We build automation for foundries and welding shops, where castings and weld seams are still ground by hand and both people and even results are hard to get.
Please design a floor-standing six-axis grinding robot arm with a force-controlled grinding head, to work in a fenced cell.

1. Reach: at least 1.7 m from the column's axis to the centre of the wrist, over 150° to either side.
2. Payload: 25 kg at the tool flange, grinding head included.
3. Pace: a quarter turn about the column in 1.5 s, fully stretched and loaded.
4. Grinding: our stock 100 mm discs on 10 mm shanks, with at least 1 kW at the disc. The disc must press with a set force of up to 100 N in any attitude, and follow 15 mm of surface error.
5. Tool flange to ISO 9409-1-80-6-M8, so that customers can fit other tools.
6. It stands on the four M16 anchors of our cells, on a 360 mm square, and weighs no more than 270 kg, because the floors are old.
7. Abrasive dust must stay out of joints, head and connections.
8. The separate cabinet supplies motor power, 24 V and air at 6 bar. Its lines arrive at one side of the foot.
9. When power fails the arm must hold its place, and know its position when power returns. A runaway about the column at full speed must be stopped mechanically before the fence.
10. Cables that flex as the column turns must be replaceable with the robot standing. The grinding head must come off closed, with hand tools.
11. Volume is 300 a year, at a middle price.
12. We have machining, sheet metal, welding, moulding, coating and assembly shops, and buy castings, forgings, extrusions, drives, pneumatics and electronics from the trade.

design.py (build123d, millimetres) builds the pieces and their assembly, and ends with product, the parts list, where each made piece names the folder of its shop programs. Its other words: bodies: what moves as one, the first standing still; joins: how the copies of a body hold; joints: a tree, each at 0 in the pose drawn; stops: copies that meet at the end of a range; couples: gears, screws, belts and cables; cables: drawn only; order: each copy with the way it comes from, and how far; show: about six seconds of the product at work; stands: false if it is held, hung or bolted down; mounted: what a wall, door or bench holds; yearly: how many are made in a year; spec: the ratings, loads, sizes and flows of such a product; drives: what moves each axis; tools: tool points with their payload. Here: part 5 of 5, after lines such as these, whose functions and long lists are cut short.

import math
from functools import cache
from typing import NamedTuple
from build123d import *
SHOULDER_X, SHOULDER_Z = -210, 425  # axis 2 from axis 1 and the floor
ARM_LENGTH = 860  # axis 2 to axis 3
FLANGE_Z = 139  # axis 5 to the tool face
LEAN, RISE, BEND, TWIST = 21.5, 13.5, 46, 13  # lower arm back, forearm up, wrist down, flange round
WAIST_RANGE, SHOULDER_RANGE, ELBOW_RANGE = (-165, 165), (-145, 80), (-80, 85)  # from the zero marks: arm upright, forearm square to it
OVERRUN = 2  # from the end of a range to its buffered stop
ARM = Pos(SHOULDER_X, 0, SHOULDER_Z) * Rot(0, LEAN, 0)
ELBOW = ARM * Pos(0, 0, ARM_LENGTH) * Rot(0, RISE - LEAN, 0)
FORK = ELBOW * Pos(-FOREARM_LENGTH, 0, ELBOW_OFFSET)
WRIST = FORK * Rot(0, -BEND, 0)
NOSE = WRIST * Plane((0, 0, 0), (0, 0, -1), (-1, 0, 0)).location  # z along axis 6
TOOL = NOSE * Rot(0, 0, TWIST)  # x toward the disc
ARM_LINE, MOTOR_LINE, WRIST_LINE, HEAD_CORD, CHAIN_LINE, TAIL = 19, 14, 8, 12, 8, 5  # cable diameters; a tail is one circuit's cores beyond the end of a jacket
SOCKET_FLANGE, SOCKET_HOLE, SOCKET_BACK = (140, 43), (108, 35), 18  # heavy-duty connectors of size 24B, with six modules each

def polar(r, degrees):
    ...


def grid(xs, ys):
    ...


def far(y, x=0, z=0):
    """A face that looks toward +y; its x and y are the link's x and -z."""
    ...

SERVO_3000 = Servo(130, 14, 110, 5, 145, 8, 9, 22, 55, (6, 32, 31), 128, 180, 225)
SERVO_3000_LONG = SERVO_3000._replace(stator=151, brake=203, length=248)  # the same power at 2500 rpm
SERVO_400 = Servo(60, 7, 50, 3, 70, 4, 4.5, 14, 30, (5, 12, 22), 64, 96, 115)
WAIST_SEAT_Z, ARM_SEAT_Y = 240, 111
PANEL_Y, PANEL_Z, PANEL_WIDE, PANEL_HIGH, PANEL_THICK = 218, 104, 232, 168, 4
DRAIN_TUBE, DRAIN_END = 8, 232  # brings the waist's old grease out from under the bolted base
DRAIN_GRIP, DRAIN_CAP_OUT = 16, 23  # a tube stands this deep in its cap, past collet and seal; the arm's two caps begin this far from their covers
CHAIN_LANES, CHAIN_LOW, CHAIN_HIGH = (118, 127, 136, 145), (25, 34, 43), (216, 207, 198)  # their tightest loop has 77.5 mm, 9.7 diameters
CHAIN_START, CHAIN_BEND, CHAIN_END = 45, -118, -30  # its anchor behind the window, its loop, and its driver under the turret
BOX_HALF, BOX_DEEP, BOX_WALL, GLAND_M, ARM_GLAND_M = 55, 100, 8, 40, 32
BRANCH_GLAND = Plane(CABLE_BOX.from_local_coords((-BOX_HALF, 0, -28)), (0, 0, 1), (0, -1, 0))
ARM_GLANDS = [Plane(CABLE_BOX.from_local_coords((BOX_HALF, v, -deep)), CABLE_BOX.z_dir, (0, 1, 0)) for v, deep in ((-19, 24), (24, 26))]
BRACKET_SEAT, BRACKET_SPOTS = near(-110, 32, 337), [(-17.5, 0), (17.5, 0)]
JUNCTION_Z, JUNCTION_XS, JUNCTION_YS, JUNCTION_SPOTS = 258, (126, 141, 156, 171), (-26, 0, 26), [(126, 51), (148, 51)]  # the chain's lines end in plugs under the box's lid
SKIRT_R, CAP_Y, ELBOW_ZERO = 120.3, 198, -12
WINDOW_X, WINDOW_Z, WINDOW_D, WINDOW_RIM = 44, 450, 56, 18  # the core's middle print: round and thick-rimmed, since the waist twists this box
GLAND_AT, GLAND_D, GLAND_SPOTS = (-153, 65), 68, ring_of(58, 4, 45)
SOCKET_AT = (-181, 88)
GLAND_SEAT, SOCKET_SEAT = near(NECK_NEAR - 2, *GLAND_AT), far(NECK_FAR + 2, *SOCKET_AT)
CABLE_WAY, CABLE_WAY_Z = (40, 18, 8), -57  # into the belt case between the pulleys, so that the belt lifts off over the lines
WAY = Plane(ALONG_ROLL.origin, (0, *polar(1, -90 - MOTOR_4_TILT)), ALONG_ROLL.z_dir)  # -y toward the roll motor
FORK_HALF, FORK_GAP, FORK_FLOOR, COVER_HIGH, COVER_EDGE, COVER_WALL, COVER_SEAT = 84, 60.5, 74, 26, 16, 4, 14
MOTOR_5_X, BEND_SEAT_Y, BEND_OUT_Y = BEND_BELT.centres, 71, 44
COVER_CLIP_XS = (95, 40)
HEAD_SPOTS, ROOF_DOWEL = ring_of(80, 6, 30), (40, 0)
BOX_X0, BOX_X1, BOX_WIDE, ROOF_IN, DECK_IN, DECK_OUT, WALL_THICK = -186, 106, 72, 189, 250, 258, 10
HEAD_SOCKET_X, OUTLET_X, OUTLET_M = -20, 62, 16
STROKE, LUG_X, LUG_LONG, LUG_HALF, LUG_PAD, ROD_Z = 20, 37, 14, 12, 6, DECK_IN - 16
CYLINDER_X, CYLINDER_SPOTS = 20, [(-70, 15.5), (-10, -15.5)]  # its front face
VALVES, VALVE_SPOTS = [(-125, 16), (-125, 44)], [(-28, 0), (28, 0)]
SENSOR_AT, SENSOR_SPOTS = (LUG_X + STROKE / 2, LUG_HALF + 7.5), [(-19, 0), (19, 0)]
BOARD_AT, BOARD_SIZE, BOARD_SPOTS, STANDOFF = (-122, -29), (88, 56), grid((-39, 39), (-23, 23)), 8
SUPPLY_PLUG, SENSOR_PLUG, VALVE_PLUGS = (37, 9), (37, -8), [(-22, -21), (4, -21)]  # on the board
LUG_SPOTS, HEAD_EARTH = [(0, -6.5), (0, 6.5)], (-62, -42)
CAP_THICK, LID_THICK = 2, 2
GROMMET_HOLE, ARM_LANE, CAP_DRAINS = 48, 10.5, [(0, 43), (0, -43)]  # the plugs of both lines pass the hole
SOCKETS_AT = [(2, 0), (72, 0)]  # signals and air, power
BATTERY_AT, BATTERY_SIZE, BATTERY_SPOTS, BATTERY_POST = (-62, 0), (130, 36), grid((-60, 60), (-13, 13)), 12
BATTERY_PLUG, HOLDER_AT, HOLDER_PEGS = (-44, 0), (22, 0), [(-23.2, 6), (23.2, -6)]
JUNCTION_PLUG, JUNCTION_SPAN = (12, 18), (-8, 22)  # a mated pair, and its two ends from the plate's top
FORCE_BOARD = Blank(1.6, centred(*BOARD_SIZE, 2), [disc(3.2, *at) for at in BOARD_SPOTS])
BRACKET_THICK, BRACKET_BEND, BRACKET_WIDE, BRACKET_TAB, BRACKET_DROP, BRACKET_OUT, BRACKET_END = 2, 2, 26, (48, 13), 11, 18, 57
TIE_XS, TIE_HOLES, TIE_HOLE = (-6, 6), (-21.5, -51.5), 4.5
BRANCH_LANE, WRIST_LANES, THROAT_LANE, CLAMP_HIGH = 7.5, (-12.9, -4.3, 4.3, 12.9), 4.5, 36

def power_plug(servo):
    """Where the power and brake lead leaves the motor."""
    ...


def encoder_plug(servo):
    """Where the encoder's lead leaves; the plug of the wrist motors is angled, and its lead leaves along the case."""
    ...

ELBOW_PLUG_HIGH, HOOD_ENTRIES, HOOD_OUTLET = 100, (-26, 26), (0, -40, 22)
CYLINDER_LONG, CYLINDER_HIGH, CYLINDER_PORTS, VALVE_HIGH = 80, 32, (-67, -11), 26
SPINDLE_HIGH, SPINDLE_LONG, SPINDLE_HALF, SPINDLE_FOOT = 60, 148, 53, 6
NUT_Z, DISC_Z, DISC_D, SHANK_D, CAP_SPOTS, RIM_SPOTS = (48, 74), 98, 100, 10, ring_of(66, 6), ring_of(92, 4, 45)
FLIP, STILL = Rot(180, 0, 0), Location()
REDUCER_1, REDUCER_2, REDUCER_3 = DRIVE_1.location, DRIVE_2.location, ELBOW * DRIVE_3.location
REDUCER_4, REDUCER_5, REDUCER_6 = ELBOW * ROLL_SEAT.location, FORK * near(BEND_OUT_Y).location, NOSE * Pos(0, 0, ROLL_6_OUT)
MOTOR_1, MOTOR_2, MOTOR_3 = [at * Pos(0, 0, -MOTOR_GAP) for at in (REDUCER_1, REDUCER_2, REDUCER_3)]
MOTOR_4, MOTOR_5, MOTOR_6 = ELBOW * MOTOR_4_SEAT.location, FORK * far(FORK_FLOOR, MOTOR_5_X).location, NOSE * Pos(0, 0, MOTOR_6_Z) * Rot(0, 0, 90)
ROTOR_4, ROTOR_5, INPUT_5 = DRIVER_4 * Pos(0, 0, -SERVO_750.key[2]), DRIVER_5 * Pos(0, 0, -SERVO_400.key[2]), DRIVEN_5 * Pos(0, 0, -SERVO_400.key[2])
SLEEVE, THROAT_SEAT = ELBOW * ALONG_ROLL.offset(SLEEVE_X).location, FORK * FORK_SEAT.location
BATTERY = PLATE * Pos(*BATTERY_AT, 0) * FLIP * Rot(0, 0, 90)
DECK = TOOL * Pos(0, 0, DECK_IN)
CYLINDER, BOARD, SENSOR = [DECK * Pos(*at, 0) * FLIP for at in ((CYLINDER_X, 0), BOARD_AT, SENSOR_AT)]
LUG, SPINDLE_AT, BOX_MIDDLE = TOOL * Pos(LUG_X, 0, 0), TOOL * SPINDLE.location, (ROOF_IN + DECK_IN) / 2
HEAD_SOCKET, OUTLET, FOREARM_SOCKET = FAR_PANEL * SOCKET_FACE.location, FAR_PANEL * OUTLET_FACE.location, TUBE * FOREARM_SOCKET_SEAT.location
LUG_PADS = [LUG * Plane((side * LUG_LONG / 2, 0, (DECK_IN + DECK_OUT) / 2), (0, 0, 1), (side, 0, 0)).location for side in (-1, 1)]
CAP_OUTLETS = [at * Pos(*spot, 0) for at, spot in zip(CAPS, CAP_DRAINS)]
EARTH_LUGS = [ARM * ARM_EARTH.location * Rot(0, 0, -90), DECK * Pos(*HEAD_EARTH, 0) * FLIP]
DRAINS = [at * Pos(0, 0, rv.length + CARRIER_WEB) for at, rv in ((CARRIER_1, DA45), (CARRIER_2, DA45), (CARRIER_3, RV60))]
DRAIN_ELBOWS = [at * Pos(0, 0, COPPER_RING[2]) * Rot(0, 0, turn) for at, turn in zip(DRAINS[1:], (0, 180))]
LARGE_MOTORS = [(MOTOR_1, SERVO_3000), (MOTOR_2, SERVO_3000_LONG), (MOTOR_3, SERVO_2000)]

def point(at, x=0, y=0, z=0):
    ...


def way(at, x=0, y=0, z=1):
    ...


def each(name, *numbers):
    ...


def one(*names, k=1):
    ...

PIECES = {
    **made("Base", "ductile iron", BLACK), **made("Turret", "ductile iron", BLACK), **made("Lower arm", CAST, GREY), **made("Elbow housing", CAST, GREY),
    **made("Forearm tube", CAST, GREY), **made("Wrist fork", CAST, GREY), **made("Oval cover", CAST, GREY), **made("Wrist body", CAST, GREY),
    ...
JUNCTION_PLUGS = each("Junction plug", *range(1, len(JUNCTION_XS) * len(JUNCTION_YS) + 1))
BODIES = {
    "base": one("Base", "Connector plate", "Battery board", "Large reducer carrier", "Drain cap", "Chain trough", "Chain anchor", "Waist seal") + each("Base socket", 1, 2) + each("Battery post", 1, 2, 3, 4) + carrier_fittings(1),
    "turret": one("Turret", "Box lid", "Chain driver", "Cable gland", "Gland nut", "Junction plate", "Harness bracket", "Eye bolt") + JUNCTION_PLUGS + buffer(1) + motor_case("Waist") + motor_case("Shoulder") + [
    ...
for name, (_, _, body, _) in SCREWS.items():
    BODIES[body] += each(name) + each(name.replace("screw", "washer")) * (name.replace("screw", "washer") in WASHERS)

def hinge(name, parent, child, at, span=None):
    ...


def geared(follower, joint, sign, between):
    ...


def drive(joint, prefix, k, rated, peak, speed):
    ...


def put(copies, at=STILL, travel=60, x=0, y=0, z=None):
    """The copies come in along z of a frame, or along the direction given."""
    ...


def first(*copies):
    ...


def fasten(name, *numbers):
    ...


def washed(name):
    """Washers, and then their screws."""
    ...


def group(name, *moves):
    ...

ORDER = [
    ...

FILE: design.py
    group(
        "head", first("Box roof-1"), put(each("End wall", 1, 2), TOOL, 20),
        group("socket panel", first("Socket panel-1"), put("Head socket-1", HEAD_SOCKET, 20), fasten("Head socket screw"), put("Outlet gland-1", OUTLET, 15)),
        put("@socket panel", TOOL, 70), put("Side panel-1", TOOL, 70), fasten("Roof screw"), put("Roof panel-1", BOARD, 10),
        group(
            "deck", first("Box deck-1"), put(each("Guide rail", 1, 2), TOOL, 20), fasten("Rail screw"), put(each("Guide carriage", 1, 2), TOOL, 100, x=1),
            group("slide", first("Slide plate-1"), put("Slide wiper-1", BOARD, 10), put("Drive lug-1", BOARD, 20), fasten("Lug screw"), put("Sensor magnet-1", TOOL, 8, y=1),
                  *[put(f"Lug pad-{k}", at, 8) for k, at in enumerate(LUG_PADS, 1)]),
            put("@slide", TOOL, 50), fasten("Carriage screw"),
            put(one("Cylinder body", "Cylinder rod"), CYLINDER, 40), fasten("Cylinder screw"), fasten("Rod screw"),
            put(each("Pressure valve", 1, 2) + ["Travel sensor-1"], CYLINDER, 45), fasten("Valve screw"), fasten("Sensor screw"),
            put(each("Board post", 1, 2, 3, 4), BOARD, 15), put("Force board-1", BOARD, 40), fasten("Force board screw"), put("Earth lug-2", BOARD, 20), *washed("Head earth")),
        put("@deck", TOOL, 60), fasten("Deck screw"),
        group("spindle", first(*one("Spindle case", "Spindle shield", "Spindle shaft", "Collet", "Collet nut")), put(each("Shield screw"), SPINDLE_AT, 70), put(each("Shield rim screw"), SPINDLE_AT, 85)),
        put("@spindle", TOOL, 30), fasten("Spindle screw")),
    put("@head", TOOL, 20),
    *[{"put": each("Foot screw", k), "path": [way(TOOL, z=-17), way(TOOL, x, y, 0)]} for k, (x, y) in enumerate(HEAD_SPOTS, 1)],
    put(one("Disc arbor", "Grinding disc"), SPINDLE_AT, 40),
]


# ---------------------------------------------------------------- cables
def bent(d, *legs):
    """legs: (body, frame, corners). Straight from corner to corner, and bent to a little over three diameters at each."""
    corners = [(body, Vector(point(at, *p))) for body, at, spots in legs for p in spots]
    ways = [(b - a).normalized() for (_, a), (_, b) in zip(corners, corners[1:])]
    through = [(*corners[0], ways[0])]
    for (body, p), a, b in zip(corners[1:], ways, ways[1:]):
        back = 3.15 * d * math.tan(math.radians(a.get_angle(b)) / 2)
        through += [(body, p - a * back, a), (body, p + b * back, b)] if back > 1 else [(body, p, a)]
    return through + [(*corners[-1], ways[-1])]


def laid(d, through, finish="black rubber"):
    apart = [spot for spot, after in zip(through, through[1:]) if (after[1] - spot[1]).length > 2 or spot is through[0]] + through[-1:]
    return {"d": d, "finish": finish, "through": [[body, [round(v, 2) for v in p], [round(v, 4) for v in t]] for body, p, t in apart]}


def cable(d, *legs, finish="black rubber"):
    return laid(d, bent(d, *legs), finish)


def chain_line(lane, layer):
    """From a base socket through the energy chain, whose two ends clamp it, to its plug in the junction plate. Under the stop lug's top it keeps to its lane."""
    r, low, high = CHAIN_LANES[lane], CHAIN_LOW[layer], CHAIN_HIGH[layer]
    x, z = SOCKETS_AT[lane // 2][0] + (-7, 7)[lane % 2], PANEL_Z + 20 * layer - 40
    back, half = PANEL_Y + PANEL_THICK - SOCKET_BACK, (high - low) / 2
    lower = bent(CHAIN_LINE, ("base", STILL, [(x, back, z), (x, back - 20, z)]), ("base", Rot(0, 0, CHAIN_START), [(r, 34 - 5 * layer, low), (r, 0, low)]))
    plug = (JUNCTION_XS[lane], JUNCTION_YS[layer])
    rise = math.degrees(math.asin(plug[1] / r))
    leave = rise - math.degrees(26 / r)
    runs = [[end + (CHAIN_BEND - end) * k / count for k in range(1, count + 1)] for end, count in ((CHAIN_START, 6), (CHAIN_END, 3))]
    turn = [(CHAIN_BEND - math.degrees(half * math.sin(math.radians(t)) / r), t) for t in (45, 90, 135)]
    rolled = []
    for a, t in [(a, 0) for a in runs[0]] + turn + [(a, 180) for a in (*runs[1][::-1], CHAIN_END)]:
        along, up = polar(1, t)
        rolled.append(("base" if t <= 90 else "turret", Vector(*polar(r, a), low + half * (1 - along)), Vector(*polar(along, a - 90), up)))
    bottom = JUNCTION_Z + JUNCTION_SPAN[0]
    start, lead_out, last = (leave, [(r, 0, high + 2 * layer - 1), (r - 1, 26, high + 5 * layer)], bottom - 9 - layer) if layer else (CHAIN_END, [(r, 9, high), (r, 13, high)], high)
    upper = bent(CHAIN_LINE, ("turret", Rot(0, 0, start), lead_out), ("turret", STILL, [(*plug, last), (*plug, bottom)]))
    return laid(CHAIN_LINE, lower + rolled + upper)


def tail(lane, layer):
    """From a plug of the junction to the end of its line's jacket. The first row serves motors 1 and 2, the others the arm: signals in the inner lanes, power in the outer."""
    x, y, top = JUNCTION_XS[lane], JUNCTION_YS[layer], JUNCTION_Z + JUNCTION_SPAN[1]
    if layer:
        gland, du, dz = ARM_GLANDS[lane < 2], (3, -3)[layer - 1], (3, -3)[lane % 2]
        over, turn, mouth = (306, 302, 306, 301)[lane], y, BOX_HALF - 9
    else:
        gland, du, dz = BRANCH_GLAND, (3, -3)[lane // 2], (BRANCH_LANE, -BRANCH_LANE)[lane % 2]
        over, turn, mouth = (308, 300, 302, 296)[lane], y + (19, 19, 4, 2)[lane], 15 - BOX_HALF
    u, z = gland.origin.X + du, gland.origin.Z + dz
    return cable(TAIL, ("turret", STILL, [(x, y, top), (x, y, over), (u, turn, z), (u, mouth, z)]))


def turret_branch(row, *corners):
    """Motor 1 or 2: out through the near gland and under the ties."""
    (x, _, z), dz = BRANCH_GLAND.origin, (-BRANCH_LANE, BRANCH_LANE)[row]
    y, tied = BRACKET_SEAT.origin.Y - BRACKET_OUT - BRACKET_THICK - 7.5, BRACKET_SEAT.origin.Z + sum(TIE_HOLES) / 2
    return cable(MOTOR_LINE, ("turret", STILL, [(x, 15 - BOX_HALF, z + dz), (x, y + 8, z + dz), (90, y, tied + dz), (0, y, tied + dz), *corners]))


def arm_line(row):
    """Out through a far gland and up the arm to the elbow socket. It twists on axes 2 and 3, between gland, clip and hood."""
    side, (x, _, z) = (-1, 1)[row], ARM_GLANDS[row].origin
    u, clip, entry, bow = -side * ARM_LANE, CAP_Y - CLAMP_HIGH, SOCKET_AT[0] + HOOD_ENTRIES[row], 283 - 11 * side
    outside = [(x, BOX_HALF - 9, z), (x, 135, z), (130, 230 + 15 * side, 250), (0, 270 + 15 * side, 272), (-105, 292 + 13 * side, 335 + 14 * side)]
    up_the_arm = [(u, 300 + 13 * side, -1), (u, 156, -1), (40 + u, 148, 220), *[(WINDOW_X + u, y, WINDOW_Z + v) for y, v in ((148, -110), (clip, -35), (clip, 35), (148, 110), (148, 240))], (u, 154, ARM_LENGTH + 1), (u, bow, ARM_LENGTH + 1)]
    return cable(ARM_LINE, ("turret", STILL, outside), ("lower arm", ARM, up_the_arm), ("elbow", ELBOW, [(entry, bow, SOCKET_AT[1]), (entry, SOCKET_SEAT.origin.Y + ELBOW_PLUG_HIGH, SOCKET_AT[1])]))


def wrist_line(lane, *legs):
    """From the elbow socket up the neck, round the roll sleeve, through the clamping bush inside the belt's loop, over the pulley guard and through axis 4, where it twists."""
    u, z = WRIST_LANES[lane], SOCKET_AT[1]
    x, (across, up) = u - 219, [(-9.5, 1), (-4, 8.5), (4, 8.5), (9.5, 1)][lane]
    neck = [(x + 4, SOCKET_SEAT.origin.Y - SOCKET_BACK, z), (x, -6, z), (x, -10, 138)]
    case = [(u, CABLE_WAY_Z, x), (u, CABLE_WAY_Z, -137), (across, up, -137), (across, up, -200)]
    return cable(WRIST_LINE, ("elbow", ELBOW, neck), ("elbow", ELBOW * WAY.location, case), ("forearm", ELBOW * WAY.location, [(across, up, -350)]), *legs)


def head_cord():
    """A retractile cord, clipped along the far cover. Its coil stays drawn in between the last clip and the head's plug, and gives the 450 mm that bend and flange ask for."""
    out, up = FORK_HALF + COVER_HIGH + HEAD_CORD / 2 + 2, HEAD_CORD / 2 + 8
    along = bent(HEAD_CORD, ("forearm", FOREARM_SOCKET, [HOOD_OUTLET, (0, -56, HOOD_OUTLET[2])]), ("forearm", FORK, [(200, out, up), (COVER_CLIP_XS[1] - 6, out, up)]))
    centre, climb = NOSE * Pos(COIL_X, -out - COIL_R, COIL_Z), COIL_PITCH / (2 * math.pi * COIL_R)
    coil = [("wrist", Vector(point(centre, *polar(COIL_R, 90 + a), COIL_PITCH * a / 360)), Vector(way(NOSE, *polar(1, 180 + a), climb)).normalized()) for a in range(0, COIL_TURN + 1, 90)]
    return laid(HEAD_CORD, along + coil + [("tool", Vector(point(HEAD_SOCKET, *HOOD_OUTLET)), Vector(way(TOOL)))])


def in_head(d, *corners, finish="black rubber"):
    return cable(d, ("tool", DECK, corners), finish=finish)


def onto_board(plug, z):
    x, y = BOARD_AT[0] + plug[0], BOARD_AT[1] - plug[1]
    return (x, y, z), (x, y, -STANDOFF - FORCE_BOARD.thick - 7)


def into_gland(dz):
    """From the elbow socket across the neck, and out through the gland bush."""
    v, (x, z) = SOCKET_AT[1], GLAND_AT
    return [(x, SOCKET_SEAT.origin.Y - SOCKET_BACK, v + dz), (x, 18, v + dz), (x, -44, z + dz), (x, -132, z + dz)]


HEAD_SOCKET_BACK, AIR, EARTH, TUBING = 14 - BOX_WIDE, "#2f6fd0 plastic", "#8fb522 plastic", "#e6e6e0 plastic"
COIL_X, COIL_Z, COIL_R, COIL_PITCH, COIL_TURN = -60, 32, 40, 16, 1350
# Supply, all from the cabinet through the two base sockets, the chain's twelve lines and the junction's twelve plugs:
#   power socket: three modules of 3 x 40 A + 4 x 10 A (motors 1 to 3 and the six brakes) and two of 8 x 16 A (motors 4 to 6, spindle); signal socket: three of 12 x 10 A (seven encoders, their battery pair, 24 V, Modbus) and one for air
#   the chain's outer lanes: motors 1, 2, 3, 4, 5 with 6, spindle; its inner lanes: encoders 1, 2, 3 with 4, 5 with 6, the spindle's with 24 V and Modbus, air
#   elbow socket: one module of 3 x 40 A + 4 x 10 A and two of 8 x 16 A (15 phases, four brakes), one of 12 x 10 A and one of 17 x 10 A (five encoders, their battery pair, 24 V, Modbus), one for air; earth on the frames
#   motor phases from the six servo drives: 380 V, 25 A peak (axes 1, 2), each in its own line; 17 A (3), and 220 V, 14 A (4), 8.4 A (5, 6), in the arm's power line and then one branch a motor
#   brakes: 24 V, 1 A (axes 1 to 3), 0.4 A (4 to 6), a pair beside each motor's phases, one output each; they close when the stop circuit drops the drives
#   encoders: 5 V, 0.2 A each and a screened serial pair to their drive, in the arm's signal line and in each branch, from which a lead goes to the encoder's plug; the battery board keeps their turn counts at 3.6 V, by a pair that branches to the lines of axes 1 to 6 at the base and elbow sockets
#   spindle: 220 V, 6.1 A, 12.2 A peak from its drive, and its encoder's 5 V and serial pair, in one hybrid line; force board: 24 V, 0.5 A and Modbus, and air at 6 bar, in a second; both go through axis 4 to the forearm socket, and on in the head's cord
#   earth: a core in each motor's branch bonds the link that carries the motor; base, lower arm and head have an earth screw of their own
#   the force board drives both valves (24 V, 3 W each) and reads the travel sensor (5 V, 20 mA) and its own tilt sensor; the stop buttons, contactors, fuses and the drives' overload trips are in the cabinet
CABLES = [
    *[line(lane, layer) for line in (chain_line, tail) for lane, layer in grid(range(len(CHAIN_LANES)), range(len(CHAIN_LOW)))],
    arm_line(0),  # power
    arm_line(1),  # signals and air
    cable(3, ("base", STILL, [(SOCKETS_AT[0][0], PANEL_Y + PANEL_THICK - SOCKET_BACK, 140), (SOCKETS_AT[0][0], PANEL_Y - 38, 140), point(BATTERY, *BATTERY_PLUG, 38), point(BATTERY, *BATTERY_PLUG, BATTERY_POST + 10)])),  # battery lead
    turret_branch(1, (-150, -150, 288), (0, -165, point(MOTOR_1 * power_plug(SERVO_3000).location)[2]), point(MOTOR_1 * power_plug(SERVO_3000).location)),
    turret_branch(0, (-180, -160, 252), (-2, point(MOTOR_2 * power_plug(SERVO_3000_LONG).location)[1], SHOULDER_Z), point(MOTOR_2 * power_plug(SERVO_3000_LONG).location)),
    *[cable(6, (body, at, [(100, 8, 28 - servo.brake), (124, 8, 28 - servo.brake), (124, 0, 14 - servo.length), (60, 0, 14 - servo.length)]))
      for body, (at, servo) in zip(("turret", "turret", "elbow"), LARGE_MOTORS)],  # encoder leads
    cable(MOTOR_LINE, ("elbow", ELBOW, [*into_gland(-BRANCH_LANE), (-122, -136, -12), (-92, -140, -102), (-36, -140, -122), (-4, -140, -100)])),  # motor 3
    cable(MOTOR_LINE, ("elbow", ELBOW, [*into_gland(BRANCH_LANE), (-150, -134, 145), (-222, -134, 180), (-257, -134, 180)])),  # motor 4
    cable(5, ("elbow", MOTOR_4, [(40, 0, -130), (60, 0, -130), (60, 0, -100)])),  # its encoder
    wrist_line(0, ("forearm", FORK, [(250, 0, THROAT_LANE), (MOTOR_5_X + 41, 0, THROAT_LANE)])),  # motor 5
    wrist_line(3, ("forearm", FORK, [(250, 0, -THROAT_LANE), (181, 0, -THROAT_LANE), (181, -97, -THROAT_LANE), (0, -97, 0)]), ("wrist", WRIST, [(0, -41, 0)])),  # motor 6
    *[cable(4, (body, at, [(68, v, -78), (56, v, -91.5), (35, 0, -91.5), tuple(encoder_plug(SERVO_400).origin - Vector(0, 0, 1))])) for body, at, v in (("forearm", MOTOR_5, -6), ("wrist", MOTOR_6, 5))],  # their encoder leads
    *[wrist_line(lane, ("forearm", FOREARM_SOCKET, [(v, 0, -50), (v, 0, -14)])) for lane, v in ((1, 5), (2, -5))],  # spindle; board and air
    head_cord(),
    cable(7, ("tool", TOOL, [(HEAD_SOCKET_X + 5, HEAD_SOCKET_BACK, BOX_MIDDLE), (HEAD_SOCKET_X + 5, -32, BOX_MIDDLE), (OUTLET_X, -32, BOX_MIDDLE), (OUTLET_X, -122, BOX_MIDDLE)]),
          ("slide", SPINDLE_AT, [(0, -130, -40), (0, -SPINDLE_HALF - 16, -40)])),  # spindle and its encoder
    in_head(4, (HEAD_SOCKET_X - 5, HEAD_SOCKET_BACK, -26), (HEAD_SOCKET_X - 5, -38, -30), *onto_board(SUPPLY_PLUG, -32)),  # board
    *[in_head(3, (x + u, y, -VALVE_HIGH), (x + u, y, -40), *onto_board((u, v), -40)) for (x, y), (u, v) in zip(VALVES, VALVE_PLUGS)],  # valves
    in_head(3, (SENSOR_AT[0] - 8, SENSOR_AT[1], -12), (SENSOR_AT[0] - 8, SENSOR_AT[1], -52), *onto_board(SENSOR_PLUG, -52)),  # travel sensor
    *[in_head(4, (HEAD_SOCKET_X - 7, HEAD_SOCKET_BACK, -36), (HEAD_SOCKET_X - 7, -32, -36), (-66, -32, -20), (-66, y, -7), (-84, y, -7), finish=AIR) for _, y in VALVES],
    *[in_head(4, (-84, y, -20), (-68, y, -20), (CYLINDER_X + x - 14, y + 4, -45), (CYLINDER_X + x, 4.5, -38), finish=AIR) for (_, y), x in zip(VALVES, CYLINDER_PORTS)],
    cable(3, ("lower arm", EARTH_LUGS[0], [(22, 0, 3.5), (33, 0, 3.5), (48, 22, 22), (62, 44, 22)]), finish=EARTH),  # broken out of the arm's harness
    in_head(3, (HEAD_EARTH[0] + 22, HEAD_EARTH[1], -3.5), (24, HEAD_EARTH[1], -3.5), (24, HEAD_EARTH[1], -22), (HEAD_SOCKET_X, HEAD_EARTH[1], -22), (HEAD_SOCKET_X, HEAD_SOCKET_BACK, -23), finish=EARTH),  # with a loop, for lifting the deck
    cable(DRAIN_TUBE, ("base", STILL, [point(DRAINS[0], z=5), (0, 0, 5), (0, PANEL_Y, 5), (0, DRAIN_END, 7), (0, DRAIN_END + DRAIN_GRIP, 7)]), finish=TUBING),  # the waist's drain
    *[cable(DRAIN_TUBE, ("lower arm", at, [(0, 3, 12), (0, abs(y), 12)]), ("lower arm", outlet, [(0, 0, CAP_THICK + DRAIN_CAP_OUT + DRAIN_GRIP)]), finish=TUBING) for at, outlet, (_, y) in zip(DRAIN_ELBOWS, CAP_OUTLETS, CAP_DRAINS)],  # drains of shoulder and elbow
]

product = {
    "name": "Six-axis grinding robot",
    "yearly": 300,
    "pieces": PIECES,
    "bodies": BODIES,
    "joins": [
        *[[f"Input seal-{k}", housing, "press"] for k, housing in enumerate(one("Turret", "Turret", "Elbow housing"), 1)],
        *[[f"Carrier dowel-{k}", carrier, "press"] for k, carrier in enumerate(each("Large reducer carrier", 1, 2) + ["Elbow reducer carrier-1"], 1)],
        ["Forearm dowel-1", "Roll flange-1", "press"], ["Forearm dowel-2", "Wrist fork-1", "press"], ["Tool dowel-1", "Tool flange-1", "press"], ["Head dowel-1", "Adapter foot-1", "press"], ["Head dowel-2", "Adapter foot-1", "press"],
        ["Bend dowel-1", "Bend reducer output-1", "press"], ["Bend dowel-2", "Bend reducer output-1", "press"], ["Roll pulley-1", "Roll sleeve-1", "press"],
        ["Support bearing inner ring-1", "Bearing ring-1", "press"], ["Circlip-1", "Bearing ring-1", "snap"],
        ["Arm grommet-1", "Shoulder cap-1", "snap"], ["Arm grommet-2", "Elbow cap-1", "snap"], ["Gland bush-1", "Gland plate-1", "snap"],
        ["Waist seal-1", "Base-1", "press"], ["Way bush-1", "Elbow housing-1", "press"], ["Throat bush-1", "Wrist fork-1", "press"], ["Zero plug-1", "Wrist fork-1", "press"],
        *[[plug, "Junction plate-1", "snap"] for plug in JUNCTION_PLUGS],
        ["Slide wiper-1", "Slide plate-1", "glue"], ["Lug pad-1", "Drive lug-1", "glue"], ["Lug pad-2", "Drive lug-1", "glue"],
        ["Cable tie-1", "Harness bracket-1", "linked"], ["Cable tie-2", "Harness bracket-1", "linked"],  # drawn tight on their ratchets
        ["Sensor magnet-1", "Drive lug-1", "glue"], ["Roof panel-1", "Box roof-1", "glue"], ["Disc arbor-1", "Collet-1", "clamp"],  # the collet is closed by its nut and cone, not by a screw across a slit
        ["Large case ring-1", "Large reducer case-1", "snap"], ["Large case ring-2", "Large reducer case-2", "snap"], ["Elbow case ring-1", "Elbow reducer case-1", "snap"],  # stretched into their grooves
    ],
    "joints": [  # the six ranges are the controller's, which also keeps the head off the turret; the buffered stops of axes 1 to 3 lie just beyond them
        hinge("waist", "base", "turret", Pos(0, 0, WAIST_SEAT_Z), list(WAIST_RANGE)),
        hinge("shoulder", "turret", "lower arm", REDUCER_2, [end - LEAN for end in SHOULDER_RANGE]),
        hinge("elbow", "lower arm", "elbow", REDUCER_3, [end + LEAN - RISE for end in ELBOW_RANGE]),
        hinge("roll", "elbow", "forearm", REDUCER_4, [-170, 170]),
        hinge("bend", "forearm", "wrist", FORK * far(0).location, [BEND - 120, BEND + 120]),
        hinge("flange", "wrist", "tool", REDUCER_6, [-360 - TWIST, 360 - TWIST]),
        {"name": "float", "type": "slide", "on": "tool", "moves": "slide", "at": point(LUG, z=ROD_Z), "axis": way(SPINDLE_AT), "range": [0, STROKE]},
        hinge("spindle", "slide", "spindle", SPINDLE_AT),
        hinge("waist rotor", "turret", "waist rotor", MOTOR_1), hinge("shoulder rotor", "turret", "shoulder rotor", MOTOR_2), hinge("elbow rotor", "elbow", "elbow rotor", MOTOR_3),
        hinge("roll input", "elbow", "roll input", SLEEVE), hinge("roll rotor", "elbow", "roll rotor", MOTOR_4),
        hinge("bend input", "forearm", "bend input", INPUT_5), hinge("bend rotor", "forearm", "bend rotor", MOTOR_5), hinge("flange rotor", "wrist", "flange rotor", MOTOR_6),
    ],
    "stops": [
        *[{"joint": "waist", "at": end + past, "between": ["Buffer sleeve-1", "Base-1"]} for end, past in zip(WAIST_RANGE, (-OVERRUN, OVERRUN))],
        *[{"joint": "shoulder", "at": end + past - LEAN, "between": ["Buffer sleeve-2", "Turret-1"]} for end, past in zip(SHOULDER_RANGE, (-OVERRUN, OVERRUN))],
        *[{"joint": "elbow", "at": end + past + LEAN - RISE, "between": [f"Buffer sleeve-{k}", "Lower arm-1"]} for k, end, past in zip((3, 4), ELBOW_RANGE, (-OVERRUN, OVERRUN))],
        *[{"joint": "float", "at": end, "between": [f"Lug pad-{k}", "Box deck-1"]} for k, end in ((1, 0), (2, STROKE))],
    ],
    "couples": [
        geared("waist rotor", "waist", 1, ["Large input gear-1", "Large reducer carrier-1"]),
        geared("shoulder rotor", "shoulder", 1, ["Large input gear-2", "Large reducer carrier-2"]),
        geared("elbow rotor", "elbow", -1, ["Elbow input gear-1", "Elbow reducer carrier-1"]),
        geared("roll input", "roll", 1, ["Roll wave generator-1", "Roll reducer output-1"]),
        geared("bend input", "bend", -1, ["Bend wave generator-1", "Bend reducer output-1"]),
        geared("flange rotor", "flange", -1, ["Flange wave generator-1", "Flange reducer output-1"]),
        {"follows": "roll rotor", "drive": "roll input", "between": ["Roll motor pulley-1", "Roll pulley-1"], "belt": "Roll belt-1"},
        {"follows": "bend rotor", "drive": "bend input", "between": ["Bend pulley-1", "Bend pulley-2"], "belt": "Bend belt-1"},
    ],
    "drives": [  # the lesser of the reducer's rating and motor torque x ratio x efficiency (0.85 cycloidal, 0.7 strain wave)
        drive("waist", "Waist", 1, 1300, 3180, 160), drive("shoulder", "Shoulder", 1, 1570, 3180, 140), drive("elbow", "Elbow", 1, 600, 1500, 170),
        drive("roll", "Roll", 1, 118, 304, 300), drive("bend", "Wrist", 1, 87, 204, 300), drive("flange", "Wrist", 2, 71, 178, 360),
        {"joint": "float", "by": ["Cylinder body-1", "Cylinder rod-1"], "rated": 245, "peak": 295, "speed": 100},
        {"joint": "spindle", "by": ["Spindle case-1", "Spindle shaft-1"], "rated": 3.9, "peak": 11.7, "speed": 36000},  # full torque up to 3200 rpm, and 1.3 kW from there on
    ],
    "tools": [{"on": "Tool flange-1", "at": point(TOOL, z=FLANGE_Z), "payload_kg": 25}],  # the arm's rating; the head's 12 kg are a part of it
    "cables": CABLES,
    "order": ORDER,
    "show": [
        {"move": {"waist": -35, "shoulder": -48, "elbow": 8, "bend": 70, "flange": -TWIST}, "seconds": 1.6},
        {"move": {"float": STROKE, "spindle": 720}, "seconds": 0.5},
        {"move": {"waist": 25, "roll": 20, "float": 8, "spindle": 3600}, "seconds": 1.8, "steady": True},
        {"move": {"waist": -10, "shoulder": -58, "elbow": 20, "roll": -20, "flange": 35, "float": 14, "spindle": 5760}, "seconds": 1.3, "steady": True},
        {"move": {"waist": 0, "shoulder": 0, "elbow": 0, "roll": 0, "bend": 0, "flange": 0, "float": 0, "spindle": 6480}, "seconds": 1.5},
    ],
    "stands": False,
    "mounted": ["Base-1"],  # by four M16 anchors, in a fenced cell: disc and joints have no guards of their own
    "spec": {
        "grams": 240000,
        "mates": [["Tool flange-1", "PCD 80"]],
        "loads": [{"on": "Grinding disc-1", "newtons": 100, "way": way(SPINDLE_AT, z=-1), "at": point(SPINDLE_AT, z=DISC_Z)}],
    },
}
